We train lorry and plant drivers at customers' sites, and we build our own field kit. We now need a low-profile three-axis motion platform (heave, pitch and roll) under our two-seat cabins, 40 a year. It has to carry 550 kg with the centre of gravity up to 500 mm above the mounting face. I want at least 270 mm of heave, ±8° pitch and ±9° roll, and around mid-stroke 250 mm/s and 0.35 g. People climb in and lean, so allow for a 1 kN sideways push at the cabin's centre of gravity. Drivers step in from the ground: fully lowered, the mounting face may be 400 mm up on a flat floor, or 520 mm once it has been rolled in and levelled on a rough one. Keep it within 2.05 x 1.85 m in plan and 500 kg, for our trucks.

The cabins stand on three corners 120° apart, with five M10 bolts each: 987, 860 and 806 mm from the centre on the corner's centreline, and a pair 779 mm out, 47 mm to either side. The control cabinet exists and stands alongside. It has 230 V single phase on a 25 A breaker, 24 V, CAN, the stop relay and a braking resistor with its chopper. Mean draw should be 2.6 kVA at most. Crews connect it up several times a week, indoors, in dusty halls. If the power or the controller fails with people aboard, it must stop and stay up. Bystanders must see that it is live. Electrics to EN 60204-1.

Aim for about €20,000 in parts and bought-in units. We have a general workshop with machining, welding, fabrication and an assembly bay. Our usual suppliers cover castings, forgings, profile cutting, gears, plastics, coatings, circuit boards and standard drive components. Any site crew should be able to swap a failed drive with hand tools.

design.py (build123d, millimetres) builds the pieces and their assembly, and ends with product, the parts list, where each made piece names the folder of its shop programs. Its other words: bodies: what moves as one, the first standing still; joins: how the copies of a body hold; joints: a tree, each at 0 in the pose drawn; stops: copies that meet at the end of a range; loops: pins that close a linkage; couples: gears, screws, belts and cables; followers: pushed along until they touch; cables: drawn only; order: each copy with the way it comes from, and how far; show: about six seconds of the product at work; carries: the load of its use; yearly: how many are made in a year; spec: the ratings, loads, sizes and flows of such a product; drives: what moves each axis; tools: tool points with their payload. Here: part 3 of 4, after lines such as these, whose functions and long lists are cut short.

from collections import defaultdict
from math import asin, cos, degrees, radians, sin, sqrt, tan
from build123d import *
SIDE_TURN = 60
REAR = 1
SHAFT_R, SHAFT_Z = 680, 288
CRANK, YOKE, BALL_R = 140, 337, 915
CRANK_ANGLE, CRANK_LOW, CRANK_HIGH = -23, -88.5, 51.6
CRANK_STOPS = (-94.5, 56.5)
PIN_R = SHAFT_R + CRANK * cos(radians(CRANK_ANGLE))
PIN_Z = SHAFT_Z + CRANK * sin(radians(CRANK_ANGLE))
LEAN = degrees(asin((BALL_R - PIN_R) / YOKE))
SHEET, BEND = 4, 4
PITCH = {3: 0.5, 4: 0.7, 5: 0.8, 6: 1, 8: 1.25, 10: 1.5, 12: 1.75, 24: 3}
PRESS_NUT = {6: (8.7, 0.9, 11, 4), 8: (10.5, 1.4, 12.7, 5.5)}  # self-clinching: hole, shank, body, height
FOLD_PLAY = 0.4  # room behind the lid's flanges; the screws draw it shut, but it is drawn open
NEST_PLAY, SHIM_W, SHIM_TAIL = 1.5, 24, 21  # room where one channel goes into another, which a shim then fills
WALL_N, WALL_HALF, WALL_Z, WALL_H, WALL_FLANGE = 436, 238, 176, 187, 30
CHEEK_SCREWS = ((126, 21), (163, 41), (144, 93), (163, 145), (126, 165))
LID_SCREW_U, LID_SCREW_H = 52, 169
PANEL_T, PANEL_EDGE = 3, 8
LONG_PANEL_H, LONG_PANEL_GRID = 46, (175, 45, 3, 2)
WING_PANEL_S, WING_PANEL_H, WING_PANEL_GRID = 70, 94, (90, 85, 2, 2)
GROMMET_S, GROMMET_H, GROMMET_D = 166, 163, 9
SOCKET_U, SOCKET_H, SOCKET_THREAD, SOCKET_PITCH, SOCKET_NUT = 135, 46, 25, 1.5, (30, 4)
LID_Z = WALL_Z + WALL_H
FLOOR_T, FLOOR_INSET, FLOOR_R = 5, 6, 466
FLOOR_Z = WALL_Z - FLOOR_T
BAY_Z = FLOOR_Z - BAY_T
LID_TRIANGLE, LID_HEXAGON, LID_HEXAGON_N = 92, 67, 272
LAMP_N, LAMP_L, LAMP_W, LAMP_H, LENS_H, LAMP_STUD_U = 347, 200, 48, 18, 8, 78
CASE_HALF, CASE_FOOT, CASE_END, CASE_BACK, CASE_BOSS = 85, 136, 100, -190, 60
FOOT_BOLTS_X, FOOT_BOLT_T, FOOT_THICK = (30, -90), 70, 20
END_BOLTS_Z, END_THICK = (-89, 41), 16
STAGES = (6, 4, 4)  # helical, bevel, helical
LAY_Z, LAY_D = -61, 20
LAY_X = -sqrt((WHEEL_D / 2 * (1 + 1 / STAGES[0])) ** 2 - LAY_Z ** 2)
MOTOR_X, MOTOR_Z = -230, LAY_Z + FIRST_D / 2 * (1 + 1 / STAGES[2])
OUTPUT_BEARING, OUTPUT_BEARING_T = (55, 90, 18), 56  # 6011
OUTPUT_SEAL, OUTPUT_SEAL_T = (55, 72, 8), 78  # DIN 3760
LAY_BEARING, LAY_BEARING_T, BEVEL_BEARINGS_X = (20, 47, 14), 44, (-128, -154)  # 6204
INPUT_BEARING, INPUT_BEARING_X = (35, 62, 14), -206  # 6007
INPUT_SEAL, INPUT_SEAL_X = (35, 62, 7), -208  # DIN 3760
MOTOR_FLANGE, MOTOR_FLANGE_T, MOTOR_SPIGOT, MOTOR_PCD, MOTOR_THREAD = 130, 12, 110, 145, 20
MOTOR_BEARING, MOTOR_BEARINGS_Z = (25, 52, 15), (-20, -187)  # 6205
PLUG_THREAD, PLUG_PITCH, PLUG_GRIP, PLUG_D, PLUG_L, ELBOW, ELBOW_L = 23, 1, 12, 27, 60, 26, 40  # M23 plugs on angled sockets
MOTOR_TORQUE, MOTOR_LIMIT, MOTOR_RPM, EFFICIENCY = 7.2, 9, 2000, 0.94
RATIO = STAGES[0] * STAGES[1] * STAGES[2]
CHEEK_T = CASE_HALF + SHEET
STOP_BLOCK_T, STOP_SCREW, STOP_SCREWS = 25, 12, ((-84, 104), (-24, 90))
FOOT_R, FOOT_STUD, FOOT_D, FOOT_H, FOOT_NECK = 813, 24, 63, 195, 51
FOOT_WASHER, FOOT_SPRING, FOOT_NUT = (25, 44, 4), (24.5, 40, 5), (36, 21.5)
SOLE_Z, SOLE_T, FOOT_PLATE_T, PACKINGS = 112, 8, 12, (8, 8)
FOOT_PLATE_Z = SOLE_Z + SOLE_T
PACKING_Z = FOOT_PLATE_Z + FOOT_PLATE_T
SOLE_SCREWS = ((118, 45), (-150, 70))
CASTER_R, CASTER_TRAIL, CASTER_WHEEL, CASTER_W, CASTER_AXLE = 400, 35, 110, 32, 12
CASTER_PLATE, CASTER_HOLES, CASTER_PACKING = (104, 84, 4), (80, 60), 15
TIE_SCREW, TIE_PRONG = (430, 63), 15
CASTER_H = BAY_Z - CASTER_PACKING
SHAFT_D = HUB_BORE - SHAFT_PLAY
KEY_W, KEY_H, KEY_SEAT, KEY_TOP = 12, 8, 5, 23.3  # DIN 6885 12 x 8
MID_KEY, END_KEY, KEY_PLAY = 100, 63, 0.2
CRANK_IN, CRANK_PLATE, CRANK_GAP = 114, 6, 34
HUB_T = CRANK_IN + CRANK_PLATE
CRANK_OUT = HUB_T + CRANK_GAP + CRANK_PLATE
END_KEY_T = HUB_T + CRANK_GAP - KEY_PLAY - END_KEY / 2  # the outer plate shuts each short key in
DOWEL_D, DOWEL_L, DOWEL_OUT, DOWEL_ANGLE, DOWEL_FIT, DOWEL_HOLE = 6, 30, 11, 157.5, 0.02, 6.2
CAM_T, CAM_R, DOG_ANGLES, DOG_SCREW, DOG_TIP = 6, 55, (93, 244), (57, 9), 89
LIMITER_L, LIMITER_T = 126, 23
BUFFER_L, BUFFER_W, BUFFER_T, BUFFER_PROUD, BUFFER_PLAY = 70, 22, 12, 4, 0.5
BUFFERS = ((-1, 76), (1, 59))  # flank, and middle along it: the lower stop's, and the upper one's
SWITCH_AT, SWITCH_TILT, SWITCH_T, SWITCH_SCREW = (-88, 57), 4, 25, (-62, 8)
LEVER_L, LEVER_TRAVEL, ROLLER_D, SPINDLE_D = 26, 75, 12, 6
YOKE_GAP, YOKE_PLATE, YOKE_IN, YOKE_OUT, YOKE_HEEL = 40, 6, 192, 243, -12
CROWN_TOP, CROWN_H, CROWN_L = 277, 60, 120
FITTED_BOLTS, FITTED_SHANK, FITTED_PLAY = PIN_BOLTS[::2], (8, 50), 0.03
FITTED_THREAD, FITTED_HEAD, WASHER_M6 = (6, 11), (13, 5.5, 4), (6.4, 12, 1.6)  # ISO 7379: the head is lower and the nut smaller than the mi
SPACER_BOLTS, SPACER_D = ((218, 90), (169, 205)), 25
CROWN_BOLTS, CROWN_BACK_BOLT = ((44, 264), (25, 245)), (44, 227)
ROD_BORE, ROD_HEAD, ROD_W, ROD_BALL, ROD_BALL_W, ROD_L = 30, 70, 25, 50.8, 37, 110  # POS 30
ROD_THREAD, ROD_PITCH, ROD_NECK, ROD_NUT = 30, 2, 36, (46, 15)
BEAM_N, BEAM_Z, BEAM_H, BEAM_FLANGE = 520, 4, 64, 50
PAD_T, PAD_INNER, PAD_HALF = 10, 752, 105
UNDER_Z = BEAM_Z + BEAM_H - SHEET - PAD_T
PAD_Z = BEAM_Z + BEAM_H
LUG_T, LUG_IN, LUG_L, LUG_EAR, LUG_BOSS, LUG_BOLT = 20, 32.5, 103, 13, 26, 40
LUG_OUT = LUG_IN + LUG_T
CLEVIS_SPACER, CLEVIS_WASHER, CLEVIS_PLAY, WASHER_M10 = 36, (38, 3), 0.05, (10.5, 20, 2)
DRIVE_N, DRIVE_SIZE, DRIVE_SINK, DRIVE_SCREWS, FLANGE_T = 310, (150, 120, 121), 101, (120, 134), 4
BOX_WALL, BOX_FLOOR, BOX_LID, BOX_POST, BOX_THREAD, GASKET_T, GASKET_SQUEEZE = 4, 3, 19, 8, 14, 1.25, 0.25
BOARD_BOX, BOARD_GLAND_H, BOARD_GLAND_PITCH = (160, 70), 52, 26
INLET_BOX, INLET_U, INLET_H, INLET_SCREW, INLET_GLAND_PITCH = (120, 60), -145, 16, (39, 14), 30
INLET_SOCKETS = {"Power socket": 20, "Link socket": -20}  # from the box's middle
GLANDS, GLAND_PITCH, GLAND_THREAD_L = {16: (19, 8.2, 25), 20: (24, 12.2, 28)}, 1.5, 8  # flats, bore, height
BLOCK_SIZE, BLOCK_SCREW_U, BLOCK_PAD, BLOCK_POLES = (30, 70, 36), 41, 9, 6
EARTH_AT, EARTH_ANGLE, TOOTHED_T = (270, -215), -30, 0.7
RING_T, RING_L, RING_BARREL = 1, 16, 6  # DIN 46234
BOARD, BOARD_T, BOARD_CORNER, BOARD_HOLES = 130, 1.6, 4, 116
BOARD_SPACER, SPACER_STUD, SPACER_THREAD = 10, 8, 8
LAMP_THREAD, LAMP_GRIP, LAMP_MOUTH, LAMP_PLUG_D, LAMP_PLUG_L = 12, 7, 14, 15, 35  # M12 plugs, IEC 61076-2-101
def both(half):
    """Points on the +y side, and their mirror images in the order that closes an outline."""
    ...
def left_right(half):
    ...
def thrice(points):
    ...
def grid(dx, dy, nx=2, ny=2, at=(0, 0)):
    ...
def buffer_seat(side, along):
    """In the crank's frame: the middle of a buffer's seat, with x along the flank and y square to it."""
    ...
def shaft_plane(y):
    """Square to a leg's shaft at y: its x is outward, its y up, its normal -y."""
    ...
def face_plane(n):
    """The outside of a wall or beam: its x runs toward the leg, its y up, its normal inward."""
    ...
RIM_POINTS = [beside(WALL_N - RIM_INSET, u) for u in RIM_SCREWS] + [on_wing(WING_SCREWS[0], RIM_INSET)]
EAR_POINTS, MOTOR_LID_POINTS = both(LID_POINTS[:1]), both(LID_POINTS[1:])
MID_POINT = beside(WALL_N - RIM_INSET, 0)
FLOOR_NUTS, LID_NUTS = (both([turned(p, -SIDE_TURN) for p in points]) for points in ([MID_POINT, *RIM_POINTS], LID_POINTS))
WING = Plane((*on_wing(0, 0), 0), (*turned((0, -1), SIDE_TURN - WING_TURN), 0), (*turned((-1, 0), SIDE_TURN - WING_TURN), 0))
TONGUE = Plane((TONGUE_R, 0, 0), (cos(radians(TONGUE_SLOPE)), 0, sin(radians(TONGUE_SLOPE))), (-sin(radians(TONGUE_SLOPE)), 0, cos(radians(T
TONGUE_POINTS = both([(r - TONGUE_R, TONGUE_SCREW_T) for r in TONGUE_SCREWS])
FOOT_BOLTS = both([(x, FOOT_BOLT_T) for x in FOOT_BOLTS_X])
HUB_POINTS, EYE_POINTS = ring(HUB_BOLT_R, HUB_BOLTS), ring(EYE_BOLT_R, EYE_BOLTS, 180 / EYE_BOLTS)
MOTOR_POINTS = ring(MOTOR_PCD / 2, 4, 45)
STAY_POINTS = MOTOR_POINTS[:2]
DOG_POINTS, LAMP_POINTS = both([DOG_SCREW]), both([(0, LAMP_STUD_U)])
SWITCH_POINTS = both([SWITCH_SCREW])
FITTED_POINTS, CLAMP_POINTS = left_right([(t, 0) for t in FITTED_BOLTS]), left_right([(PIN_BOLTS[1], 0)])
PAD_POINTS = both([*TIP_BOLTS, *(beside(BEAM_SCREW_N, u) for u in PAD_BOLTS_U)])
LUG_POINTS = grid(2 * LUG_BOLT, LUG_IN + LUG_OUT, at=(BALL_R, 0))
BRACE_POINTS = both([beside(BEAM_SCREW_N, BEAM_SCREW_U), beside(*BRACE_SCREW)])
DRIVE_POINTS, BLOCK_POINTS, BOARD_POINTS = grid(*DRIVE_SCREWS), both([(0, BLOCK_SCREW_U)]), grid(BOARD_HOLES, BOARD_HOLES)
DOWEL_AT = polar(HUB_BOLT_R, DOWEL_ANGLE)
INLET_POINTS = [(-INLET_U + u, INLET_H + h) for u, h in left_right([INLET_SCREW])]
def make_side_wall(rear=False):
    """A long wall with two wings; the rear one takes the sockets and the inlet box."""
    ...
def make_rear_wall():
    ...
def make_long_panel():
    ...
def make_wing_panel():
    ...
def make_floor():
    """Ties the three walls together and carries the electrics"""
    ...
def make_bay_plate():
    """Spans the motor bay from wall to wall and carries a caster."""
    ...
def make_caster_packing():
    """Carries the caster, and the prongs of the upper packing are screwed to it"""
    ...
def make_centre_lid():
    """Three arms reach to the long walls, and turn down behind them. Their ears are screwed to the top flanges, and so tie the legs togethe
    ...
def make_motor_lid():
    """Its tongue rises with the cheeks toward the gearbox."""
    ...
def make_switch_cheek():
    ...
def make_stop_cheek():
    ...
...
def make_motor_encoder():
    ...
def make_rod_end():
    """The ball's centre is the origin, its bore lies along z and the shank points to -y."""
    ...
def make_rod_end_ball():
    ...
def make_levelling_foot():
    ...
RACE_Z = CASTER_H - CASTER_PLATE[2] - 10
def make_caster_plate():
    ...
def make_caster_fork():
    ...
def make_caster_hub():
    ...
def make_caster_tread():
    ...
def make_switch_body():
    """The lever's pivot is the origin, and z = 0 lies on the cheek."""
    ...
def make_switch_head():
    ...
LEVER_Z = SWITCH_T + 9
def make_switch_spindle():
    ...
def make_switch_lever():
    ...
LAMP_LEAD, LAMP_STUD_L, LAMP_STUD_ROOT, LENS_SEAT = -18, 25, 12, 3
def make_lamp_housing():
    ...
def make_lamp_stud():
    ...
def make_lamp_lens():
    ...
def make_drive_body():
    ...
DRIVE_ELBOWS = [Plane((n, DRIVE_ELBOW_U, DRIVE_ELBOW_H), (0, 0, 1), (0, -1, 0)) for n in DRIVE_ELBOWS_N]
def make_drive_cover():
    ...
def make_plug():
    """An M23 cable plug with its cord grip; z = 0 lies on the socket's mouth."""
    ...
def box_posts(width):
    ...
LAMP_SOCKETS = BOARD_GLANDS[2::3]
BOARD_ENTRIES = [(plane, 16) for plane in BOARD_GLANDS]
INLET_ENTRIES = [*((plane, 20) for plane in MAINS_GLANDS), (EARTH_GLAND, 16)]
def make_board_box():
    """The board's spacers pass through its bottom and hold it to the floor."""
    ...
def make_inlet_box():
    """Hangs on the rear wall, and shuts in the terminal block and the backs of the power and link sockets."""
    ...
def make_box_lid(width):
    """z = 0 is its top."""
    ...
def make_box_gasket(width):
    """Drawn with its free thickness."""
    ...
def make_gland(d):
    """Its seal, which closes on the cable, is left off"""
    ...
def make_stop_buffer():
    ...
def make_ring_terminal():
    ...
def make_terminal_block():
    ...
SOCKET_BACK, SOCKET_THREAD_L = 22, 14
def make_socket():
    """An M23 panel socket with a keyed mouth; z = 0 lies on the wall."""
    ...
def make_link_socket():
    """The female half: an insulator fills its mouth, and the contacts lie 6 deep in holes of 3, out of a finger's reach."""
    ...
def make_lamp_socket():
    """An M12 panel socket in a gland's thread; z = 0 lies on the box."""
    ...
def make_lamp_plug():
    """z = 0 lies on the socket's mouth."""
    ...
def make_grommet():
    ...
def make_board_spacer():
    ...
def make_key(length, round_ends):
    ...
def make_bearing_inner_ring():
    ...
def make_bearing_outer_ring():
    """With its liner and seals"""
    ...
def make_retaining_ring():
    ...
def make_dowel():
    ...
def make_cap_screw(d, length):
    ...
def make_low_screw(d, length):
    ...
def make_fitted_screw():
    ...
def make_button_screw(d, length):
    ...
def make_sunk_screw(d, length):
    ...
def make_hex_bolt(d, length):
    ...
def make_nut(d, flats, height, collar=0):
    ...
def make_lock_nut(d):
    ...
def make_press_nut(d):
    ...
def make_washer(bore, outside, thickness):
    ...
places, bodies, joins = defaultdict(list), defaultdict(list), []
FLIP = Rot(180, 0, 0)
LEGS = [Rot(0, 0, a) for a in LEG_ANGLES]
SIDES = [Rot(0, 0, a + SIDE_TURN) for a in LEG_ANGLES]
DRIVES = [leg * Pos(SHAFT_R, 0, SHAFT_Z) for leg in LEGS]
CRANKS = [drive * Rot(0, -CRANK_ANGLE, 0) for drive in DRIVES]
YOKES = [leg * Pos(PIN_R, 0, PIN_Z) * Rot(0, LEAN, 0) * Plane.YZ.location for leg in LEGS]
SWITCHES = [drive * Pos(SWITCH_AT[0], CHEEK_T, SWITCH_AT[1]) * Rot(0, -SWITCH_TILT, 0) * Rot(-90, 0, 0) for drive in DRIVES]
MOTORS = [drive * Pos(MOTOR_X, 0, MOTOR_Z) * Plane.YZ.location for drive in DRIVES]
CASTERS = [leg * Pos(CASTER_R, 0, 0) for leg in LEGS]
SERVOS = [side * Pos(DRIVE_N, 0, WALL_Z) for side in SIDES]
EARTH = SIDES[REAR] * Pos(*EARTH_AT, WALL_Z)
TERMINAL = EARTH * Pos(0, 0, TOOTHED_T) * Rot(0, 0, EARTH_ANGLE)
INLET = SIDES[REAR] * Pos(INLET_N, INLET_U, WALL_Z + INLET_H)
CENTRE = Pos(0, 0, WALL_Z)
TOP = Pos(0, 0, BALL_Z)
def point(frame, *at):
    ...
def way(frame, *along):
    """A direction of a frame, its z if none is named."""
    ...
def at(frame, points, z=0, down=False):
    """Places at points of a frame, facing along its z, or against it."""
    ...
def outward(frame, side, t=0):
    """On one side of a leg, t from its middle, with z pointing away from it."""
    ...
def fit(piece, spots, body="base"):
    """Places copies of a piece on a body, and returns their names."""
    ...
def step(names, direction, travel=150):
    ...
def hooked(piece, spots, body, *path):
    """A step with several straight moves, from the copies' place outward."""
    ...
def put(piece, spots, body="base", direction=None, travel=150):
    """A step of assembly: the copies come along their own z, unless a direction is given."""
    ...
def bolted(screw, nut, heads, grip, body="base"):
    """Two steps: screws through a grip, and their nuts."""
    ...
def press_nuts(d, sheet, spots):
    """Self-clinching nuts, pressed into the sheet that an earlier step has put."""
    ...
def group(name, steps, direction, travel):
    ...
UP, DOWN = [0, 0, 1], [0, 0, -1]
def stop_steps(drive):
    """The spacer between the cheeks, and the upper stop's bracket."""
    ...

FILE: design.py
def drive_steps(k):
    """Gearbox, motor, stay, cheeks, stops and foot plates of one leg. The gearbox is used as sold: only its feet and its motor flange take screws."""
    drive, motor, leg = DRIVES[k - 1], MOTORS[k - 1], LEGS[k - 1]
    lay, bevel, plan = drive * Pos(LAY_X, 0, LAY_Z), drive * Pos(0, 0, LAY_Z) * Plane.YZ.location, leg * Pos(SHAFT_R, 0, 0)
    gearbox = [
        *fit("Gearbox case", drive),
        *fit("Output wheel", outward(CRANKS[k - 1], 1), f"crank {k}"),
        *fit("Bevel wheel shaft", outward(lay, 1), f"bevel wheel {k}"),
        *fit("Bevel pinion shaft", bevel, f"bevel pinion {k}"),
        *fit("Input pinion", motor * Pos(0, 0, -MOTOR_X), f"rotor {k}"),
        *fit("Output bearing", [outward(drive, s, OUTPUT_BEARING_T) for s in (1, -1)]),
        *fit("Output seal", [outward(drive, s, OUTPUT_SEAL_T) for s in (1, -1)]),
        *fit("Gear bearing", [*(outward(lay, s, LAY_BEARING_T) for s in (1, -1)), *(bevel * Pos(0, 0, x) for x in BEVEL_BEARINGS_X)]),
        *fit("Input bearing", motor * Pos(0, 0, INPUT_BEARING_X - MOTOR_X)),
        *fit("Input seal", motor * Pos(0, 0, INPUT_SEAL_X - MOTOR_X) * FLIP),
    ]
    servo = [
        *fit("Motor housing", motor), *fit("Motor stator", motor), *fit("Motor rotor", motor, f"rotor {k}"), *fit("Motor brake", motor), *fit("Motor encoder", motor),
        *fit("Motor bearing", [motor * Pos(0, 0, z) for z in MOTOR_BEARINGS_Z]),
    ]
    end_face = drive * Pos(CASE_END + SHEET, 0, 0) * Plane.YZ.location
    tongue = leg * Pos(0, 0, LID_Z) * TONGUE.location
    block = drive * shaft_plane(-CHEEK_T).location
    stay = put("Gearbox stay", leg * Pos(0, 0, LID_Z))
    steps = [step(gearbox, UP), step(servo, way(leg, -1, 0, 0)), put("Screw M8x25", at(motor, MOTOR_POINTS[2:], -MOTOR_FLANGE_T, down=True), travel=30),
             *group(f"stay {k}", [stay, press_nuts(8, stay, at(tongue, TONGUE_POINTS, -2 * SHEET, down=True))], UP, 100),
             put("Screw M8x30", at(motor, STAY_POINTS, -MOTOR_FLANGE_T - SHEET, down=True), travel=35)]
    for side, name, (wing, up) in ((1, "Switch cheek", wall_faces(k)[1][0]), (-1, "Stop cheek", wall_faces(k - 1)[1][1])):
        across, plate = way(leg, 0, side, 0), put(name, drive)
        fitted = [plate, press_nuts(6, plate, at(wing, [(s, up * h) for s, h in CHEEK_SCREWS], -2 * SHEET, down=True))]
        end_bolt = [(FOOT_BOLT_T, END_BOLTS_Z[0])] if side > 0 else []
        if side < 0:
            fitted += [put("Stop block", block), put("Screw M12x30", at(block, STOP_SCREWS[1:], -SHEET, down=True))]
        steps += [put("Lock nut M10", at(drive, [p for p in FOOT_BOLTS if p[1] * side > 0], FOOT_THICK - CASE_FOOT) + at(end_face, end_bolt, -SHEET - END_THICK, True), direction=across),
                  *group(f"{name.lower()} {k}", fitted, across, 150), *(put("Screw M10x35", spot) for spot in at(end_face, end_bolt))]
    return steps + stop_steps(drive) + [
        put("Upper packing", plan * Pos(0, 0, PACKING_Z + PACKINGS[0]), direction=DOWN), put("Lower packing", plan * Pos(0, 0, PACKING_Z), direction=DOWN),
        put("Foot plate", plan * Pos(0, 0, FOOT_PLATE_Z), direction=DOWN), put("Bolt M10x70", at(plan, FOOT_BOLTS, FOOT_PLATE_Z, down=True)),
        put("Sole plate", plan * Pos(0, 0, SOLE_Z), direction=DOWN), put("Sunk screw M6x16", at(plan, both(SOLE_SCREWS), SOLE_Z, down=True)),
    ]

def wall_faces(k):
    """The outsides of a wall and of its two wings, z pointing out; the wings' y runs down on the first and up on the second."""
    side = SIDES[k - 1] * Pos(0, 0, WALL_Z)
    wing = side * Rot(0, 0, -SIDE_TURN) * WING.location * FLIP
    other = side * Rot(0, 0, SIDE_TURN) * Plane(*(Vector(v.X, -v.Y, v.Z) for v in (WING.origin, WING.x_dir, -WING.z_dir))).location
    return side * face_plane(WALL_N).location * Rot(0, 180, 0), ((wing, -1), (other, 1))


def gland_steps(box, entries):
    return [put("Lamp socket" if plane in LAMP_SOCKETS else f"Gland M{d}", box * plane.location, travel=30) for plane, d in entries]


def box_lid_steps(name, box, width, height, *path):
    top = box * Pos(0, 0, height + GASKET_T - GASKET_SQUEEZE + BOX_LID)
    return [hooked(f"{name} gasket", box * Pos(0, 0, height), "base", *path), hooked(f"{name} lid", top * FLIP, "base", *path), hooked("Screw M4x30", at(top, box_posts(width)), "base", *path)]


def wall_steps(k):
    """A wall with its nuts and backing panels; the rear one with its sockets and the inlet box."""
    face, wings = wall_faces(k)
    rear, foot = k - 1 == REAR, SIDES[k - 1] * Pos(0, 0, WALL_Z)
    wall = put("Rear wall" if rear else "Side wall", foot)
    steps = [wall, press_nuts(8, wall, at(foot, FLOOR_NUTS, SHEET)), press_nuts(8, wall, at(foot, LID_NUTS, WALL_H - SHEET, down=True))]
    backings = [("Wing panel", wing * Pos(WING_PANEL_S, up * WING_PANEL_H), WING_PANEL_GRID) for wing, up in wings]
    for name, middle, pattern in backings + ([] if rear else [("Long panel", face * Pos(0, LONG_PANEL_H), LONG_PANEL_GRID)]):
        steps += [put(name, middle * Pos(0, 0, -SHEET) * FLIP, travel=60), *bolted("Button screw M5x16", "Lock nut M5", at(middle, grid(*pattern)), SHEET + PANEL_T)]
    if rear:
        block, inward, screws = INLET * Pos(0, 0, BLOCK_PAD), way(INLET, -1, 0, 0), [(-u, h) for u, h in INLET_POINTS]
        steps += [*group("inlet", [put("Inlet box", INLET), *gland_steps(INLET, INLET_ENTRIES)], inward, 100), put("Button screw M5x16", at(face, screws)),
                  hooked("Lock nut M5", at(face, screws, -SHEET - BOX_WALL, down=True), "base", (inward, 70), (UP, 200))]
        for name, u, grip in (*((name, INLET_U + u, SHEET + BOX_WALL) for name, u in INLET_SOCKETS.items()), ("Signal socket", SOCKET_U, SHEET)):
            steps += [put(name, face * Pos(u, SOCKET_H)), hooked("Socket nut", face * Pos(u, SOCKET_H, -grip) * FLIP, "base", (inward, 70), (UP, 200))]
        steps += [hooked("Terminal block", block, "base", (UP, 60), (inward, 120)), put("Screw M4x10", at(block, BLOCK_POINTS, FLANGE_T), travel=70)]
    return steps


def floor_steps():
    """The floor with the drives, the earth stud and the board in its box."""
    bottom = CENTRE * Pos(0, 0, BOX_FLOOR)
    steps = [put("Floor", Pos(0, 0, FLOOR_Z))]
    for servo in SERVOS:
        steps += [step(fit("Drive body", servo) + fit("Drive cover", servo), UP), put("Screw M5x10", at(servo, DRIVE_POINTS, FLANGE_T))]
    return steps + [
        put("Screw M6x20", EARTH * Pos(0, 0, -FLOOR_T) * FLIP), put("Toothed washer", EARTH), put("Ring terminal", TERMINAL), put("Lock nut M6", TERMINAL * Pos(0, 0, RING_T)),
        *group("board box", [put("Board box", CENTRE), *gland_steps(CENTRE, BOARD_ENTRIES)], UP, 150), put("Board spacer", at(bottom, BOARD_POINTS)),
        put("Interface board", bottom * Pos(0, 0, BOARD_SPACER)), put("Screw M3x8", at(bottom, BOARD_POINTS, BOARD_SPACER + BOARD_T)),
    ]


def wiring_steps():
    """The switches go on first. Each lead is drawn through its gland with a bare end, and gets its plug in the open box; the lamp sockets' wires are plugged in too.
    Only then are the boxes shut, and motors and encoders plugged in."""
    steps = []
    for k, switch in enumerate(SWITCHES, 1):
        (wing, up), _ = wall_faces(k)[1]
        steps += [put("Grommet", wing * Pos(GROMMET_S, up * GROMMET_H) * FLIP, direction=way(wing), travel=15),
                  step(fit("Switch body", switch) + fit("Switch head", switch) + fit("Switch spindle", switch, f"upper limit {k}") + fit("Switch lever", switch, f"lower limit {k}"), way(switch), 60),
                  put("Screw M4x30", at(switch, SWITCH_POINTS, SWITCH_T))]
    steps += box_lid_steps("Board box", CENTRE, *BOARD_BOX, (UP, 150)) + box_lid_steps("Inlet box", INLET, *INLET_BOX, (UP, 62), (way(INLET, -1, 0, 0), 70), (UP, 150))
    for frames, elbows in ((MOTORS, MOTOR_ELBOWS), (SERVOS, DRIVE_ELBOWS)):
        steps += [put(name, frame * plane.offset(ELBOW_L).location, travel=20) for frame in frames for name, plane in zip(("Motor plug", "Encoder plug"), elbows)]
    return steps


def caster_steps(k):
    """Bay plate and caster of one leg."""
    leg, caster = LEGS[k - 1], CASTERS[k - 1]
    wheel = outward(caster * Pos(-CASTER_TRAIL, 0, CASTER_WHEEL / 2), 1)
    unit = fit("Caster plate", caster) + fit("Caster fork", caster, f"swivel {k}") + fit("Caster hub", wheel, f"wheel {k}") + fit("Caster tread", wheel, f"wheel {k}")
    return [
        put("Bay plate", leg * Pos(0, 0, BAY_Z), direction=DOWN), put("Caster packing", caster * Pos(0, 0, CASTER_H), direction=DOWN), step(unit, DOWN),
        *(hooked("Screw M8x30", at(caster, [p for p in grid(*CASTER_HOLES) if p[1] * s > 0], CASTER_H - CASTER_PLATE[2], down=True), "base", (DOWN, 32), (way(leg, 0, s, 0), 100)) for s in (1, -1)),
    ]


def foot_steps(k):
    """The tie screws and the levelling foot of one leg."""
    leg = LEGS[k - 1]
    foot = leg * Pos(FOOT_R, 0, 0)
    return [put("Screw M10x20", at(leg, both([TIE_SCREW]), CASTER_H - PACKINGS[1], down=True)), put("Levelling foot", foot, direction=DOWN), put("Washer M24", foot * Pos(0, 0, PACKING_Z)),
            put("Spring washer M24", foot * Pos(0, 0, PACKING_Z + FOOT_WASHER[2])), put("Nut M24", foot * Pos(0, 0, PACKING_Z + FOOT_WASHER[2] + FOOT_SPRING[2]))]


def lamp_plug_step(side, plane):
    """A hand takes the plug through the centre lid's hexagonal window, and screws it into its socket outside the box."""
    plug, clear = CENTRE * plane.offset(LAMP_MOUTH).location, 2 * LAMP_GRIP
    start, window = (plug * Pos(0, 0, clear + LAMP_PLUG_L / 2)).position, (side * Pos(LID_HEXAGON_N, 0, LID_Z - LAMP_PLUG_D)).position
    return hooked("Lamp plug", plug, "base", (way(plug), clear), (UP, window.Z - start.Z), ((window.X - start.X, window.Y - start.Y, 0), 1), (UP, 100))


def lid_steps():
    """The motor lids, and the centre lid with its lamps, which are plugged in last and unplugged before it is lifted."""
    centre, lid_screws = put("Centre lid", Pos(0, 0, LID_Z)), left_right([(LID_SCREW_U, LID_SCREW_H)])
    steps, lid = [], [centre]
    for k, (leg, side) in enumerate(zip(LEGS, SIDES), 1):
        face = wall_faces(k)[0]
        lamp, tongue = side * Pos(LAMP_N, 0, LID_Z + SHEET), leg * Pos(0, 0, LID_Z) * TONGUE.location
        steps += [put("Motor lid", leg * Pos(0, 0, LID_Z)), put("Screw M8x16", at(leg, MOTOR_LID_POINTS, LID_Z + SHEET)), put("Screw M8x20", at(tongue, TONGUE_POINTS, SHEET))]
        bar = [step(fit("Lamp housing", lamp) + fit("Lamp lens", lamp), UP), put("Lamp stud", at(lamp, LAMP_POINTS, LAMP_STUD_ROOT), direction=DOWN)]
        lid += [press_nuts(8, centre, at(face, lid_screws, -2 * SHEET - FOLD_PLAY, down=True)), *group(f"lamp {k}", bar, UP, 60), put("Lock nut M5", at(lamp, LAMP_POINTS, -SHEET, down=True))]
    steps += group("lid", lid, UP, 150) + [put("Screw M8x16", at(wall_faces(k)[0], lid_screws)) for k in (1, 2, 3)]
    steps += [put("Screw M8x16", at(Location(), thrice(EAR_POINTS), LID_Z + SHEET))]
    return steps + [lamp_plug_step(side, plane) for side, plane in zip(SIDES, LAMP_SOCKETS)]


def crank_steps(k, side):
    """One crank with its bearing and pin; behind it the switch cam on one side, and the limiter on the other."""
    crank, yoke = f"crank {k}", f"yoke {k}"
    hub, eye = outward(CRANKS[k - 1], side), outward(CRANKS[k - 1] * Pos(CRANK, 0, 0), side)
    pin = outward(LEGS[k - 1] * Pos(PIN_R, 0, PIN_Z) * Rot(0, LEAN, 0), side)
    out, back = way(hub), way(hub, 0, 0, -1)
    z = lambda frame, t: frame * Pos(0, 0, t)
    boss, dowel = put("Crank hub", z(hub, HUB_T), crank), put("Dowel", hub * Pos(*DOWEL_AT, HUB_T - DOWEL_OUT), crank, back)
    housing, bearing = put("Bearing housing", z(eye, HUB_T), crank), step(fit("Bearing outer ring", z(eye, BEARING_T), crank) + fit("Bearing inner ring", z(eye, BEARING_T), yoke), out)
    joins.extend([part["put"][0], seat["put"][0], "press"] for part, seat in ((dowel, boss), (bearing, housing)))
    steps = [put("Inner crank plate", z(hub, CRANK_IN), crank), *group(f"hub {k} {side:+}", [boss, dowel], out, 100),
             *group(f"eye {k} {side:+}", [housing, bearing, put("Retaining ring", z(eye, HUB_T + CLIP_Z), crank)], out, 100),
             put("Outer crank plate", z(hub, HUB_T + CRANK_GAP), crank), *bolted("Screw M8x60", "Lock nut M8", at(eye, EYE_POINTS, CRANK_OUT), CRANK_OUT - CRANK_IN, crank)]
    behind = CRANKS[k - 1] * shaft_plane(side * CRANK_IN).location
    heads = at(hub, HUB_POINTS, CRANK_OUT)
    if side > 0:
        dogs = [behind * Rot(0, 0, a) for a in DOG_ANGLES]
        steps += [put("Cam plate", behind, crank), put("Cam dog", [z(dog, -CRANK_PLATE) for dog in dogs], crank, out),
                  *bolted("Screw M8x25", "Lock nut M8", [s for dog in dogs for s in at(dog, DOG_POINTS, -CRANK_PLATE, down=True)], CRANK_PLATE + CAM_T, crank),
                  *bolted("Screw M8x65", "Lock nut M8", heads, CRANK_OUT - CRANK_IN + CAM_T, crank)]
    else:
        arm = put("Limiter arm", z(behind, -LIMITER_T), crank, back)
        buffers = [put("Stop buffer", seat, crank, way(seat, 0, 1, 0), 30) for seat in (z(behind, BUFFER_W - LIMITER_T) * buffer_seat(*buffer) for buffer in BUFFERS)]
        joins.extend([buffer["put"][0], arm["put"][0], "glue"] for buffer in buffers)  # on the bare seat, whose ends take the shear
        steps += [*group(f"limiter {k}", [arm, *buffers], back, 150), put("Screw M8x65", heads, crank)]
    return steps + [put("Crank pin", z(pin, PIN_SHOULDER), yoke), put("Pin washer", z(eye, CRANK_IN), yoke, back), put("Screw M8x30", z(eye, CRANK_IN) * FLIP, yoke)]


def clevis_steps(k):
    """The lugs line up on their pin, and the screw clamps lugs, spacers and ball at 40 N m while both seats lie on a flat plate."""
    body, centre = "top frame", TOP * LEGS[k - 1] * Pos(BALL_R, 0, 0)
    clamp = LUG_OUT + CLEVIS_WASHER[1] + WASHER_M10[2]
    steps = [put("Clevis pin", outward(centre, -1, -CLEVIS_PIN[2] / 2), body)]
    for side, t in ((1, LUG_OUT), (-1, -LUG_IN)):
        steps += [put("Ball spacer", outward(centre, side, ROD_BALL_W / 2), body), put("Clevis lug", centre * shaft_plane(t).location, body, way(centre, 0, side, 0)),
                  put("Clevis washer", outward(centre, side, LUG_OUT), body), put("Washer M10", outward(centre, side, LUG_OUT + CLEVIS_WASHER[1]), body)]
    return steps + bolted("Screw M10x130", "Lock nut M10", [outward(centre, -1, clamp)], 2 * clamp, body)


def leg_steps(k):
    """Shaft, cranks and yoke of one leg. The yoke is stacked on its bolts on the bench, with its clevis, and then set over the flats of both pins.
    Two setting pins keep the reamed holes of its plates in line while it is stacked."""
    crank, yoke, frame = f"crank {k}", f"yoke {k}", YOKES[k - 1]
    shaft = outward(CRANKS[k - 1], 1)
    key = lambda t: shaft * Pos(SHAFT_D / 2 - KEY_SEAT, 0, t) * Rot(0, 90, 0)
    steps = group(f"shaft {k}", [put("Shaft", shaft, crank), put("Long key", key(0), crank)], way(shaft), 300)
    steps += [put("Short key", [key(END_KEY_T), key(-END_KEY_T)], crank, travel=12)]
    for side, hand in ((1, "cam"), (-1, "limiter")):
        hub = outward(CRANKS[k - 1], side, CRANK_OUT)
        steps += [*group(f"{hand} crank {k}", crank_steps(k, side), way(hub), 150), put("Screw M12x30", hub, crank)]
    face, ball = YOKE_GAP / 2 + YOKE_PLATE, frame * Pos(0, YOKE, 0) * Rot(0, 90, 0)
    crown = frame * Pos(0, CROWN_TOP, 0)
    rod = fit("Rod end", ball, yoke) + fit("Rod end ball", ball, "top frame")
    back = way(frame, 0, 0, -1)
    head = [step(rod, way(frame)), put("Rod end nut", crown * Rot(-90, 0, 0), yoke, way(frame, 0, -1, 0)), put("Crown block", crown, yoke, way(frame, 0, -1, 0)), *clevis_steps(k)]
    screws, nuts = bolted("Screw M8x65", "Lock nut M8", at(frame, left_right([*SPACER_BOLTS, *CROWN_BOLTS]), face), 2 * face, yoke)
    arch = [put("Yoke plate", frame * Pos(0, 0, YOKE_GAP / 2), yoke), screws, put("Yoke spacer", at(frame, left_right(SPACER_BOLTS), -YOKE_GAP / 2), yoke, back),
            *group(f"crown {k}", head, back, 150), put("Yoke plate", frame * Pos(0, 0, -face), yoke, back), nuts,
            *bolted("Screw M8x65", "Lock nut M8", at(frame, left_right([CROWN_BACK_BOLT]), -face, down=True), 2 * face, yoke)]
    fitted = [put("Fitted screw", at(frame, FITTED_POINTS, face), yoke), put("Washer M6", at(frame, FITTED_POINTS, -face, down=True), yoke, travel=20),
              put("Lock nut M6", at(frame, FITTED_POINTS, -face - WASHER_M6[2], down=True), yoke, travel=20)]
    return steps + group(f"arch {k}", arch, way(frame, 0, 1, 0), 400) + fitted + bolted("Screw M8x65", "Lock nut M8", at(frame, CLAMP_POINTS, face), 2 * face, yoke)


def frame_steps():
    """The top frame, built on a table."""
    body, legs, sides = "top frame", [TOP * leg for leg in LEGS], [TOP * side * Pos(0, 0, BEAM_Z) for side in SIDES]
    steps = [put("Inner brace", sides, body), *(put("Cross brace", leg * Pos(0, 0, BEAM_Z + SHEET), body, way(leg, 1, 0, 0)) for leg in legs),
             *(put("Top beam", side, body, way(side, 1, 0, 0)) for side in sides)]
    for leg in legs:
        inward, top = way(leg, -1, 0, 0), PAD_Z + PAD_T
        for (x, y), angle in zip(BRACE_POINTS, (SIDE_TURN + 180, SIDE_TURN, -SIDE_TURN, -SIDE_TURN - 180)):
            shim = leg * Pos(x, y, PAD_Z - SHEET - NEST_PLAY) * Rot(0, 0, angle)
            steps += [hooked("Brace shim", shim, body, (way(shim, 1, 0, 0), SHIM_TAIL + SHIM_W), (UP, 50))]
        for z, lower in ((PAD_Z, False), (BEAM_Z, True)):
            grip = 2 * SHEET + (0 if lower else NEST_PLAY)
            for s in (1, -1):
                heads = at(leg, [p for p in BRACE_POINTS if p[1] * s > 0], z, lower)
                steps += [put("Button screw M10x25", heads, body),
                          hooked("Lock nut M10", [head * Pos(0, 0, -grip) * FLIP for head in heads], body, (UP if lower else DOWN, 18), (way(leg, 0, -s, 0), 28), (inward, 60))]
        steps += [put("Under plate", leg * Pos(0, 0, UNDER_Z), body, inward, 250), put("Corner filler", leg * Pos(0, 0, PAD_Z - SHEET), body), put("Corner pad", leg * Pos(0, 0, PAD_Z), body),
                  put("Sunk screw M8x40", at(leg, PAD_POINTS, top), body), hooked("Lock nut M8", at(leg, PAD_POINTS, UNDER_Z, down=True), body, (DOWN, 18), (inward, 120))]
    return steps


def lug_steps(leg):
    """The frame is bolted down on one leg's lugs; the holes' play takes up the width of the clevis."""
    body, corner = "top frame", TOP * leg
    steps = [put("Sunk screw M10x80", at(corner, LUG_POINTS, PAD_Z + PAD_T), body)]
    for s in (1, -1):
        steps += [hooked(name, at(corner, [p for p in LUG_POINTS if p[1] * s > 0], z, down=True), body, (DOWN, 18), (way(leg, 0, s, 0), 100))
                  for name, z in (("Washer M10", LUG_EAR), ("Lock nut M10", LUG_EAR - WASHER_M10[2]))]
    return steps


# The floor lies on a jig until the walls are on, and its three posts hold the lugs until the top frame is bolted to them.
order = floor_steps() + [s for k in (1, 2, 3) for s in caster_steps(k)]
for k, leg in enumerate(LEGS, 1):
    order += group(f"drive {k}", drive_steps(k), way(leg, 1, 0, 0), 350) + foot_steps(k)
for k, side in enumerate(SIDES, 1):
    order += group(f"wall {k}", wall_steps(k), way(side, 1, 0, 0), 150)
    order += [put("Screw M6x12", at(wing, [(s, up * h) for s, h in CHEEK_SCREWS]), travel=30) for wing, up in wall_faces(k)[1]]
for leg in LEGS:
    order += [put("Screw M8x16", at(leg, [*both(RIM_POINTS[:1]), MID_POINT], FLOOR_Z, down=True)), put("Screw M8x25", at(leg, both(RIM_POINTS[1:]), BAY_Z, down=True))]
order += wiring_steps() + lid_steps() + [s for k in (1, 2, 3) for s in leg_steps(k)]
order += group("top frame", frame_steps(), UP, 150) + [s for leg in LEGS for s in lug_steps(leg)]


def copies(piece, shape):
    return [spot * shape for spot in places[piece]]


if __name__ == "__main__":
    assembly = Compound(children=[
        *copies("Side wall", make_side_wall()),  # Side wall
        *copies("Rear wall", make_rear_wall()),  # Rear wall
        *copies("Long panel", make_long_panel()),  # Long panel
        *copies("Wing panel", make_wing_panel()),  # Wing panel
        *copies("Floor", make_floor()),  # Floor
        *copies("Bay plate", make_bay_plate()),  # Bay plate
        *copies("Caster packing", make_caster_packing()),  # Caster packing
        *copies("Centre lid", make_centre_lid()),  # Centre lid
        *copies("Motor lid", make_motor_lid()),  # Motor lid
        *copies("Switch cheek", make_switch_cheek()),  # Switch cheek
        *copies("Stop cheek", make_stop_cheek()),  # Stop cheek
        *copies("Gearbox stay", make_gearbox_stay()),  # Gearbox stay
        *copies("Foot plate", make_foot_plate()),  # Foot plate
        *copies("Sole plate", make_sole_plate()),  # Sole plate
        *copies("Lower packing", make_lower_packing()),  # Lower packing
        *copies("Upper packing", make_upper_packing()),  # Upper packing
        *copies("Stop spacer", make_stop_spacer()),  # Stop spacer
        *copies("Stop block", make_stop_block()),  # Stop block
        *copies("Stop bracket", make_stop_bracket()),  # Stop bracket
        *copies("Shaft", make_shaft()),  # Shaft
        *copies("Outer crank plate", make_outer_crank_plate()),  # Outer crank plate
        *copies("Inner crank plate", make_inner_crank_plate()),  # Inner crank plate
        *copies("Crank hub", make_crank_hub()),  # Crank hub
        *copies("Bearing housing", make_bearing_housing()),  # Bearing housing
        *copies("Pin washer", make_pin_washer()),  # Pin washer
        *copies("Crank pin", make_crank_pin()),  # Crank pin
        *copies("Cam plate", make_cam_plate()),  # Cam plate
        *copies("Cam dog", make_cam_dog()),  # Cam dog
        *copies("Limiter arm", make_limiter_arm()),  # Limiter arm
        *copies("Yoke plate", make_yoke_plate()),  # Yoke plate
        *copies("Yoke spacer", make_yoke_spacer()),  # Yoke spacer
        *copies("Crown block", make_crown_block()),  # Crown block
        *copies("Top beam", make_top_beam()),  # Top beam
        *copies("Cross brace", make_cross_brace()),  # Cross brace
        *copies("Inner brace", make_inner_brace()),  # Inner brace
        *copies("Brace shim", make_brace_shim()),  # Brace shim
        *copies("Corner pad", make_corner_pad()),  # Corner pad
        *copies("Corner filler", make_corner_filler()),  # Corner filler
        *copies("Under plate", make_under_plate()),  # Under plate
        *copies("Clevis lug", make_clevis_lug()),  # Clevis lug
        *copies("Clevis pin", make_clevis_pin()),  # Clevis pin
        *copies("Ball spacer", make_ball_spacer()),  # Ball spacer
        *copies("Clevis washer", make_clevis_washer()),  # Clevis washer
        *copies("Interface board", make_interface_board()),  # Interface board
        *copies("Gearbox case", make_gearbox_case()),  # Gearbox case
        *copies("Output wheel", make_output_wheel()),  # Output wheel
        *copies("Bevel wheel shaft", make_bevel_wheel_shaft()),  # Bevel wheel shaft
        *copies("Bevel pinion shaft", make_bevel_pinion_shaft()),  # Bevel pinion shaft
        *copies("Input pinion", make_input_pinion()),  # Input pinion
        *copies("Motor housing", make_motor_housing()),  # Motor housing
        *copies("Motor stator", make_motor_stator()),  # Motor stator
        *copies("Motor rotor", make_motor_rotor()),  # Motor rotor
        *copies("Motor brake", make_motor_brake()),  # Motor brake
        *copies("Motor encoder", make_motor_encoder()),  # Motor encoder
        *copies("Rod end", make_rod_end()),  # Rod end
        *copies("Rod end ball", make_rod_end_ball()),  # Rod end ball
        *copies("Levelling foot", make_levelling_foot()),  # Levelling foot
        *copies("Caster plate", make_caster_plate()),  # Caster plate
        *copies("Caster fork", make_caster_fork()),  # Caster fork
        *copies("Caster hub", make_caster_hub()),  # Caster hub
        *copies("Caster tread", make_caster_tread()),  # Caster tread
        *copies("Switch body", make_switch_body()),  # Switch body
        *copies("Switch head", make_switch_head()),  # Switch head
        *copies("Switch spindle", make_switch_spindle()),  # Switch spindle
        *copies("Switch lever", make_switch_lever()),  # Switch lever
        *copies("Lamp housing", make_lamp_housing()),  # Lamp housing
        *copies("Lamp lens", make_lamp_lens()),  # Lamp lens
        *copies("Lamp stud", make_lamp_stud()),  # Lamp stud
        *copies("Drive cover", make_drive_cover()),  # Drive cover
        *copies("Terminal block", make_terminal_block()),  # Terminal block
        *copies("Board box", make_board_box()),  # Board box
        *copies("Board box lid", make_box_lid(BOARD_BOX[0])),  # Board box lid
        *copies("Board box gasket", make_box_gasket(BOARD_BOX[0])),  # Board box gasket
        *copies("Inlet box", make_inlet_box()),  # Inlet box
        *copies("Inlet box gasket", make_box_gasket(INLET_BOX[0])),  # Inlet box gasket
        *copies("Inlet box lid", make_box_lid(INLET_BOX[0])),  # Inlet box lid
        *copies("Gland M16", make_gland(16)),  # Gland M16
        *copies("Gland M20", make_gland(20)),  # Gland M20
        *copies("Motor plug", make_plug()),  # Motor plug
        *copies("Encoder plug", make_plug()),  # Encoder plug
        *copies("Stop buffer", make_stop_buffer()),  # Stop buffer
        *copies("Grommet", make_grommet()),  # Grommet
        *copies("Board spacer", make_board_spacer()),  # Board spacer
        *copies("Drive body", make_drive_body()),  # Drive body
        *copies("Power socket", make_socket()),  # Power socket
        *copies("Link socket", make_link_socket()),  # Link socket
        *copies("Lamp socket", make_lamp_socket()),  # Lamp socket
        *copies("Lamp plug", make_lamp_plug()),  # Lamp plug
        *copies("Signal socket", make_socket()),  # Signal socket
        *copies("Output bearing", make_unit_ring(*OUTPUT_BEARING)),  # Output bearing
        *copies("Output seal", make_shaft_seal(*OUTPUT_SEAL)),  # Output seal
        *copies("Input seal", make_shaft_seal(*INPUT_SEAL)),  # Input seal
        *copies("Gear bearing", make_unit_ring(*LAY_BEARING)),  # Gear bearing
        *copies("Input bearing", make_unit_ring(*INPUT_BEARING)),  # Input bearing
        *copies("Motor bearing", make_unit_ring(*MOTOR_BEARING)),  # Motor bearing
        *copies("Bearing inner ring", make_bearing_inner_ring()),  # Bearing inner ring
        *copies("Bearing outer ring", make_bearing_outer_ring()),  # Bearing outer ring
        *copies("Retaining ring", make_retaining_ring()),  # Retaining ring
        *copies("Dowel", make_dowel()),  # Dowel
        *copies("Long key", make_key(MID_KEY, round_ends=True)),  # Long key
        *copies("Short key", make_key(END_KEY, round_ends=False)),  # Short key

        *copies("Screw M3x8", make_cap_screw(3, 8)),  # Screw M3x8
        *copies("Screw M4x10", make_cap_screw(4, 10)),  # Screw M4x10
        *copies("Screw M4x30", make_cap_screw(4, 30)),  # Screw M4x30
        *copies("Screw M5x10", make_cap_screw(5, 10)),  # Screw M5x10
        *copies("Screw M6x12", make_cap_screw(6, 12)),  # Screw M6x12
        *copies("Screw M6x20", make_cap_screw(6, 20)),  # Screw M6x20
        *copies("Screw M8x16", make_cap_screw(8, 16)),  # Screw M8x16
        *copies("Screw M8x20", make_cap_screw(8, 20)),  # Screw M8x20
        *copies("Screw M8x25", make_cap_screw(8, 25)),  # Screw M8x25
        *copies("Screw M8x30", make_cap_screw(8, 30)),  # Screw M8x30
        *copies("Screw M8x60", make_cap_screw(8, 60)),  # Screw M8x60
        *copies("Screw M8x65", make_cap_screw(8, 65)),  # Screw M8x65
        *copies("Screw M10x20", make_cap_screw(10, 20)),  # Screw M10x20
        *copies("Screw M10x35", make_cap_screw(10, 35)),  # Screw M10x35
        *copies("Screw M10x130", make_cap_screw(10, 130)),  # Screw M10x130
        *copies("Screw M12x30", make_cap_screw(12, 30)),  # Screw M12x30
        *copies("Screw M12x50", make_cap_screw(12, 50)),  # Screw M12x50
        *copies("Low screw M10x30", make_low_screw(10, 30)),  # Low screw M10x30
        *copies("Fitted screw", make_fitted_screw()),  # Fitted screw
        *copies("Button screw M5x16", make_button_screw(5, 16)),  # Button screw M5x16
        *copies("Button screw M10x25", make_button_screw(10, 25)),  # Button screw M10x25
        *copies("Sunk screw M6x16", make_sunk_screw(6, 16)),  # Sunk screw M6x16
        *copies("Sunk screw M8x40", make_sunk_screw(8, 40)),  # Sunk screw M8x40
        *copies("Sunk screw M10x80", make_sunk_screw(10, 80)),  # Sunk screw M10x80
        *copies("Bolt M10x70", make_hex_bolt(10, 70)),  # Bolt M10x70
        *copies("Lock nut M5", make_lock_nut(5)),  # Lock nut M5
        *copies("Lock nut M6", make_lock_nut(6)),  # Lock nut M6
        *copies("Lock nut M8", make_lock_nut(8)),  # Lock nut M8
        *copies("Lock nut M10", make_lock_nut(10)),  # Lock nut M10
        *copies("Press nut M6", make_press_nut(6)),  # Press nut M6
        *copies("Press nut M8", make_press_nut(8)),  # Press nut M8
        *copies("Socket nut", make_nut(SOCKET_THREAD, *SOCKET_NUT)),  # Socket nut
        *copies("Nut M24", make_nut(FOOT_STUD, *FOOT_NUT)),  # Nut M24
        *copies("Rod end nut", make_nut(ROD_THREAD, *ROD_NUT)),  # Rod end nut
        *copies("Ring terminal", make_ring_terminal()),  # Ring terminal
        *copies("Toothed washer", make_washer(6.4, 11, TOOTHED_T)),  # Toothed washer
        *copies("Washer M6", make_washer(*WASHER_M6)),  # Washer M6
        *copies("Washer M10", make_washer(*WASHER_M10)),  # Washer M10
        *copies("Washer M24", make_washer(*FOOT_WASHER)),  # Washer M24
        *copies("Spring washer M24", make_washer(*FOOT_SPRING)),  # Spring washer M24
    ])


# ---------------------------------------------------------------- the product

def made(names, material, finish):
    return {name: {"folder": name.lower().replace(" ", "_"), "material": material, "finish": finish} for name in names}


def unit(name, parts):
    """The parts of one bought unit: piece: (material, finish, grams)."""
    return {piece: {"bought": name, "material": material, "finish": finish, "grams": grams} for piece, (material, finish, grams) in parts.items()}


def thread(male, d, start, end, pitch=None):
    return {"male": male, "d": d, "pitch": pitch or PITCH[d], "from": list(start), "to": list(end)}


BLACK, STEEL = "#232426 paint", "steel"
# Screws are of grade 10.9 and clamp on masked faces; the shaft's end screws get 25 N m only, the stop block's 120, and the low screws 15.
# Those in tapped holes and press nuts have a locking patch to DIN 267-28, which isn't drawn
STANDARDS = {"Screw": "ISO4762", "Button screw": "ISO7380", "Sunk screw": "ISO10642", "Bolt": "ISO4017", "Lock nut": "ISO7040", "Nut": "ISO4032", "Washer": "ISO7089"}
pieces = {
    **made(["Side wall", "Rear wall", "Floor", "Bay plate", "Caster packing", "Centre lid", "Motor lid", "Switch cheek", "Sole plate", "Lower packing", "Upper packing",
            "Top beam", "Cross brace", "Inner brace", "Corner filler", "Cam plate", "Cam dog", "Gearbox stay"], "mild steel S235", BLACK),
    **made(["Foot plate", "Stop block", "Outer crank plate", "Inner crank plate", "Limiter arm", "Yoke plate", "Crown block", "Corner pad", "Under plate", "Clevis lug",
            "Stop cheek", "Stop spacer", "Stop bracket"], "structural steel S355", BLACK),
    **made(["Long panel", "Wing panel", "Brace shim"], "mild steel S235", "zinc steel"),
    **made(["Clevis washer"], "structural steel S355", "zinc steel"),
    **made(["Shaft", "Crank hub", "Bearing housing", "Crank pin", "Clevis pin"], "steel C45", "blackened steel"),
    **made(["Yoke spacer", "Ball spacer"], "free-cutting steel 11SMnPb30", "blackened steel"),
    **made(["Pin washer"], "free-cutting steel 11SMnPb30", "zinc steel"),
    **made(["Interface board"], "FR4", "green"),
    **unit(f"helical-bevel gearbox, i = {RATIO}, 820 N m, hollow shaft 40, oil-filled", {
        "Gearbox case": ("cast iron", "#2b2f36 paint", 27000), "Output wheel": (STEEL, STEEL, 4900), "Bevel wheel shaft": (STEEL, STEEL, 1200), "Bevel pinion shaft": (STEEL, STEEL, 950),
        "Input pinion": (STEEL, STEEL, 250), "Output bearing": (STEEL, STEEL, 390), "Output seal": ("rubber NBR", "black rubber", 25), "Gear bearing": (STEEL, STEEL, 110), "Input bearing": (STEEL, STEEL, 150),
        "Input seal": ("rubber NBR", "black rubber", 20)}),
    **unit("servo motor 230 V 1.5 kW, 7.2 N m, 21 N m peak, 2000 rpm, with thermal protector, 24 V spring brake 6 N m and absolute multi-turn encoder", {
        "Motor housing": ("aluminium", "#303234 paint", 2900), "Motor stator": (STEEL, "copper", 4800), "Motor rotor": (STEEL, STEEL, 3200), "Motor brake": (STEEL, "blackened steel", 1600),
        "Motor encoder": ("aluminium", "aluminium", 200), "Motor bearing": (STEEL, STEEL, 130)}),
    **unit("rod end POS 30, M30 x 2", {"Rod end": (STEEL, "zinc steel", 800), "Rod end ball": (STEEL, "brass", 280)}),
    **unit("swivel castor 110 x 32, polyurethane tread, 250 kg", {
        "Caster plate": (STEEL, "zinc steel", 550), "Caster fork": (STEEL, "zinc steel", 650), "Caster hub": ("aluminium", "aluminium", 380), "Caster tread": ("TPU", "#d8323c plastic", 80)}),
    **unit("roller lever limit switch 24 V 5 A, spring-centred, its break contact opens at 10 degrees of 75 either way", {
        "Switch body": ("PBT-GF30", "#3a9fe0 plastic", 80), "Switch head": ("zinc", "zinc steel", 45), "Switch spindle": (STEEL, "zinc steel", 8), "Switch lever": (STEEL, "zinc steel", 14)}),
    **unit("LED lamp bar, red, 24 V 3 W", {"Lamp housing": ("ABS", "chrome", 110), "Lamp lens": ("PC", "#c8141e plastic", 40)}),
    **unit("servo drive 230 V 1.5 kW, 16 A peak, fan-cooled, with power factor correction, DC link terminals, safe torque off, dynamic braking and brake output", {
        "Drive body": ("aluminium", "#3a3c3a paint", 1700), "Drive cover": ("PC V0", "#b9b7d4 plastic", 300)}),
    **unit("terminal block, six poles of four ways, two of them bridged for earth, 450 V 41 A", {"Terminal block": ("PA6 V0", "grey plastic", 120)}),
    **unit("die-cast enclosure 160 x 160 x 90, IP66, drilled and tapped to order", {"Board box": ("aluminium", "#3a3c3a paint", 700)}),
    **unit("clear lid for a 160 x 160 enclosure", {"Board box lid": ("PC V0", "clear", 150)}),
    **unit("flat gasket for a 160 x 160 enclosure", {"Board box gasket": ("rubber EPDM", "black rubber", 5)}),
    **unit("flat gasket for a 120 x 120 enclosure", {"Inlet box gasket": ("rubber EPDM", "black rubber", 4)}),
    **unit("die-cast enclosure 120 x 120 x 80, IP66, drilled and tapped to order", {"Inlet box": ("aluminium", "#3a3c3a paint", 470), "Inlet box lid": ("aluminium", "#3a3c3a paint", 220)}),
    **unit("cable gland M16 x 1.5, IP68, for 4 to 8", {"Gland M16": ("PA6 V0", "black plastic", 7)}),
    **unit("cable gland M20 x 1.5, IP68, for 6 to 12", {"Gland M20": ("PA6 V0", "black plastic", 11)}),
    **unit("M23 power cable plug, six poles, 630 V 28 A, keyed, with cord grip", {"Motor plug": ("zinc", "nickel", 110)}),
    **unit("M23 signal cable plug, 12 poles, keyed, with cord grip", {"Encoder plug": ("zinc", "nickel", 100)}),
    **unit(f"buffer pad {BUFFER_L} x {BUFFER_W} x {BUFFER_T}, cast polyurethane rubber 95 Shore A, primed for bonding", {"Stop buffer": ("polyurethane rubber", "black rubber", 21)}),
    **unit("socket screw M10 x 30 with an extra low head, 16 x 1.5", {"Low screw M10x30": (STEEL, "blackened steel", 19)}),
    **unit("shoulder screw ISO 7379 8 x 50, M6, grade 12.9, bright and oiled", {"Fitted screw": (STEEL, STEEL, 27)}),
    **unit("M23 power panel socket, male, three poles, 630 V 30 A, keyed", {"Power socket": ("brass", "nickel", 110)}),
    **unit("M23 power panel socket, female, three poles, 630 V 30 A, keyed, touch-proof to IPXXB when unplugged", {"Link socket": ("brass", "nickel", 115)}),
    **unit("M12 panel socket, female, with M16 x 1.5 thread and wires, 4 A, IP67, keyed", {"Lamp socket": ("brass", "nickel", 18)}),
    **unit("M12 cable plug, male, 4 A, IP67, keyed, with cord grip", {"Lamp plug": ("PA6 V0", "black plastic", 12)}),
    **unit("M23 signal panel socket, 12 poles, 7 A, keyed", {"Signal socket": ("brass", "nickel", 100)}),
    **unit("levelling foot M24, 195 high, pad 63", {"Levelling foot": (STEEL, "stainless steel", 1400)}),
    **unit("ring terminal DIN 46234 6-6, for the earth wire", {"Ring terminal": ("copper", "tin", 2)}),
    **unit("toothed lock washer DIN 6798 A 6.4", {"Toothed washer": (STEEL, "zinc steel", 0.4)}),
    **unit("cable grommet 9 x 4", {"Grommet": ("rubber", "black rubber", 1)}),
    **unit("hexagon spacer M3 x 10, male and female", {"Board spacer": ("brass", "nickel", 2)}),
    **unit("parallel key DIN 6885 A 12 x 8 x 100", {"Long key": (STEEL, STEEL, 73)}),
    **unit("parallel key DIN 6885 B 12 x 8 x 63", {"Short key": (STEEL, STEEL, 47)}),
    **unit("thin nut ISO 8675 M30 x 2", {"Rod end nut": (STEEL, "zinc steel", 130)}),
    **unit("spring washer DIN 127 B 24", {"Spring washer M24": (STEEL, "zinc steel", 30)}),
    **unit("spherical plain bearing GE 20 UK-2RS, 20 x 35 x 16, PTFE-lined, 31 kN dynamic and 78 kN static", {"Bearing inner ring": (STEEL, STEEL, 33), "Bearing outer ring": (STEEL, STEEL, 32)}),
    **unit("circlip JV 35, for bores, with inverted lugs", {"Retaining ring": ("spring steel", "blackened steel", 4)}),
    **unit("self-clinching nut M8, for a 10.5 hole", {"Press nut M8": (STEEL, "zinc steel", 4)}),
    **unit("lock nut M25 x 1.5, EN 62444", {"Socket nut": ("brass", "nickel", 10)}),
    "Press nut M6": {"bought": "CLINCH M6"}, "Lamp stud": {"bought": f"ROD M5x{LAMP_STUD_L}"}, "Dowel": {"bought": f"ISO2338 {DOWEL_D}x{DOWEL_L}"},
    **{name: {"bought": f"{STANDARDS[kind]} {size}", "finish": "zinc steel"} for name in places for kind, _, size in [name.rpartition(" ")] if kind in STANDARDS},
}
pieces["Gearbox case"]["threads"] = [thread(False, 8, (MOTOR_X, y, MOTOR_Z + z), (MOTOR_X + MOTOR_THREAD, y, MOTOR_Z + z)) for y, z in MOTOR_POINTS]
pieces["Low screw M10x30"]["threads"] = [thread(True, 10, (0, 0, 0), (0, 0, -30))]
pieces["Fitted screw"]["threads"] = [thread(True, FITTED_THREAD[0], *((0, 0, -FITTED_SHANK[1] - z) for z in (0, FITTED_THREAD[1])))]
pieces["Retaining ring"]["flexible"] = True
for name, elbows in (("Motor housing", MOTOR_ELBOWS), ("Drive cover", DRIVE_ELBOWS)):
    pieces[name]["threads"] = [thread(True, PLUG_THREAD, *(plane.offset(ELBOW_L - z).origin for z in (0, PLUG_GRIP + 3)), PLUG_PITCH) for plane in elbows]
for name in ("Motor plug", "Encoder plug"):
    pieces[name]["threads"] = [thread(False, PLUG_THREAD, (0, 0, -PLUG_GRIP), (0, 0, 0), PLUG_PITCH)]
for d in GLANDS:
    pieces[f"Gland M{d}"]["threads"] = [thread(True, d, (0, 0, 0), (0, 0, -GLAND_THREAD_L), GLAND_PITCH)]
for name, (width, height), entries in (("Board box", BOARD_BOX, BOARD_ENTRIES), ("Inlet box", INLET_BOX, INLET_ENTRIES)):
    pieces[name]["threads"] = [*(thread(False, 4, (*p, height), (*p, height - BOX_THREAD)) for p in box_posts(width)),
                               *(thread(False, d, plane.origin, plane.offset(-BOX_WALL).origin, GLAND_PITCH) for plane, d in entries)]
pieces["Inlet box"]["threads"] += [thread(False, 4, (*p, BLOCK_PAD), (*p, 1.5)) for p in BLOCK_POINTS]
pieces["Rod end"]["threads"] = [thread(True, ROD_THREAD, (0, -ROD_NECK, 0), (0, -ROD_L, 0), ROD_PITCH)]
pieces["Rod end nut"]["threads"] = [thread(False, ROD_THREAD, (0, 0, 0), (0, 0, ROD_NUT[1]), ROD_PITCH)]
pieces["Levelling foot"]["threads"] = [thread(True, FOOT_STUD, (0, 0, FOOT_NECK), (0, 0, FOOT_H))]
pieces["Board spacer"]["threads"] = [thread(True, 3, (0, 0, 0), (0, 0, -SPACER_STUD)), thread(False, 3, (0, 0, BOARD_SPACER), (0, 0, BOARD_SPACER - SPACER_THREAD))]
pieces["Press nut M8"]["threads"] = [thread(False, 8, (0, 0, PRESS_NUT[8][3]), (0, 0, -PRESS_NUT[8][1]))]
pieces["Socket nut"]["threads"] = [thread(False, SOCKET_THREAD, (0, 0, 0), (0, 0, SOCKET_NUT[1]), SOCKET_PITCH)]
pieces["Lamp socket"]["threads"] = [thread(True, 16, (0, 0, 0), (0, 0, -GLAND_THREAD_L), GLAND_PITCH), thread(False, LAMP_THREAD, (0, 0, LAMP_MOUTH), (0, 0, LAMP_MOUTH - LAMP_GRIP - 1), PLUG_PITCH)]
pieces["Lamp plug"]["threads"] = [thread(True, LAMP_THREAD, (0, 0, 0), (0, 0, -LAMP_GRIP), PLUG_PITCH)]
for name in (*INLET_SOCKETS, "Signal socket"):
    pieces[name]["threads"] = [thread(True, SOCKET_THREAD, (0, 0, 0), (0, 0, -SOCKET_THREAD_L), SOCKET_PITCH)]


def hinge(name, on, frame, origin, axis, **more):
    return {"name": name, "type": "hinge", "on": on, "moves": name, "at": point(frame, *origin), "axis": way(frame, *axis), **more}


# The controller works from LOW to HIGH and slows over the last 15 degrees before each, so that the brake alone can halt a crank short of its buffer.
# It goes on to the lower switching point only to check its reference at start-up. The cranks' range is that from buffer to buffer.
LOW, HIGH, *TRAVEL = (round(a - CRANK_ANGLE, 1) for a in (CRANK_LOW, CRANK_HIGH, *CRANK_STOPS))
joints, couples, drives, stops, followers = [], [], [], [], []
for k, (drive, yoke, caster, switch) in enumerate(zip(DRIVES, YOKES, CASTERS, SWITCHES), 1):
    joints += [
        hinge(f"crank {k}", "base", drive, (0, 0, 0), (0, -1, 0), range=TRAVEL),
        hinge(f"yoke {k}", f"crank {k}", yoke, (0, 0, 0), (-1, 0, 0)),
        hinge(f"bevel wheel {k}", "base", drive, (LAY_X, 0, LAY_Z), (0, -1, 0)),
        hinge(f"bevel pinion {k}", "base", drive, (BEVEL_BEARINGS_X[0], 0, LAY_Z), (-1, 0, 0)),
        hinge(f"rotor {k}", "base", drive, (MOTOR_X, 0, MOTOR_Z), (-1, 0, 0)),
        hinge(f"upper limit {k}", "base", switch, (0, 0, SWITCH_T / 2), (0, 0, 1), range=[0, LEVER_TRAVEL]),
        hinge(f"lower limit {k}", f"upper limit {k}", switch, (0, 0, LEVER_Z + 1.5), (0, 0, -1), range=[0, LEVER_TRAVEL]),
        hinge(f"swivel {k}", "base", caster, (0, 0, RACE_Z), (0, 0, 1)),
        hinge(f"wheel {k}", f"swivel {k}", caster, (-CASTER_TRAIL, 0, CASTER_WHEEL / 2), (0, 1, 0)),
    ]
    train = [(f"crank {k}", "Output wheel"), (f"bevel wheel {k}", "Bevel wheel shaft"), (f"bevel pinion {k}", "Bevel pinion shaft"), (f"rotor {k}", "Input pinion")]
    couples += [{"follows": b, "drive": a, "ratio": -ratio, "between": [f"{q}-{k}", f"{p}-{k}"], "unit": True} for (a, p), (b, q), ratio in zip(train, train[1:], STAGES)]
    drives += [{"joint": f"crank {k}", "by": [f"Motor stator-{k}", f"Motor rotor-{k}"], "rated": round(MOTOR_TORQUE * RATIO * EFFICIENCY), "peak": round(MOTOR_LIMIT * RATIO * EFFICIENCY),
                "speed": round(6 * MOTOR_RPM / RATIO), "brake": True}]
    stops += [{"joint": f"crank {k}", "at": end, "between": [f"Stop buffer-{n}", f"{stop}-{k}"]} for end, n, stop in zip(TRAVEL, (2 * k - 1, 2 * k), ("Stop block", "Stop bracket"))]
    followers += [{"joint": f"{end} limit {k}", "between": [f"Switch lever-{k}", f"Cam dog-{n}"], "toward": -1} for end, n in (("upper", 2 * k - 1), ("lower", 2 * k))]
BALLS = [point(TOP * leg, BALL_R, 0, 0) for leg in LEGS]
joints += [{"name": "rod end 1", "type": "ball", "on": "yoke 1", "moves": "top frame", "at": BALLS[0], "axis": way(LEGS[0], 0, 1, 0), "range": {"tilt": [-15, 15], "lean": [-15, 15], "turn": [-40, 40]}}]


def cable(d, finish, *stops):
    """stops: (frame, point, direction), all on the base."""
    return {"d": d, "finish": finish, "through": [["base", point(frame, *spot), way(frame, *direction)] for frame, spot, direction in stops]}
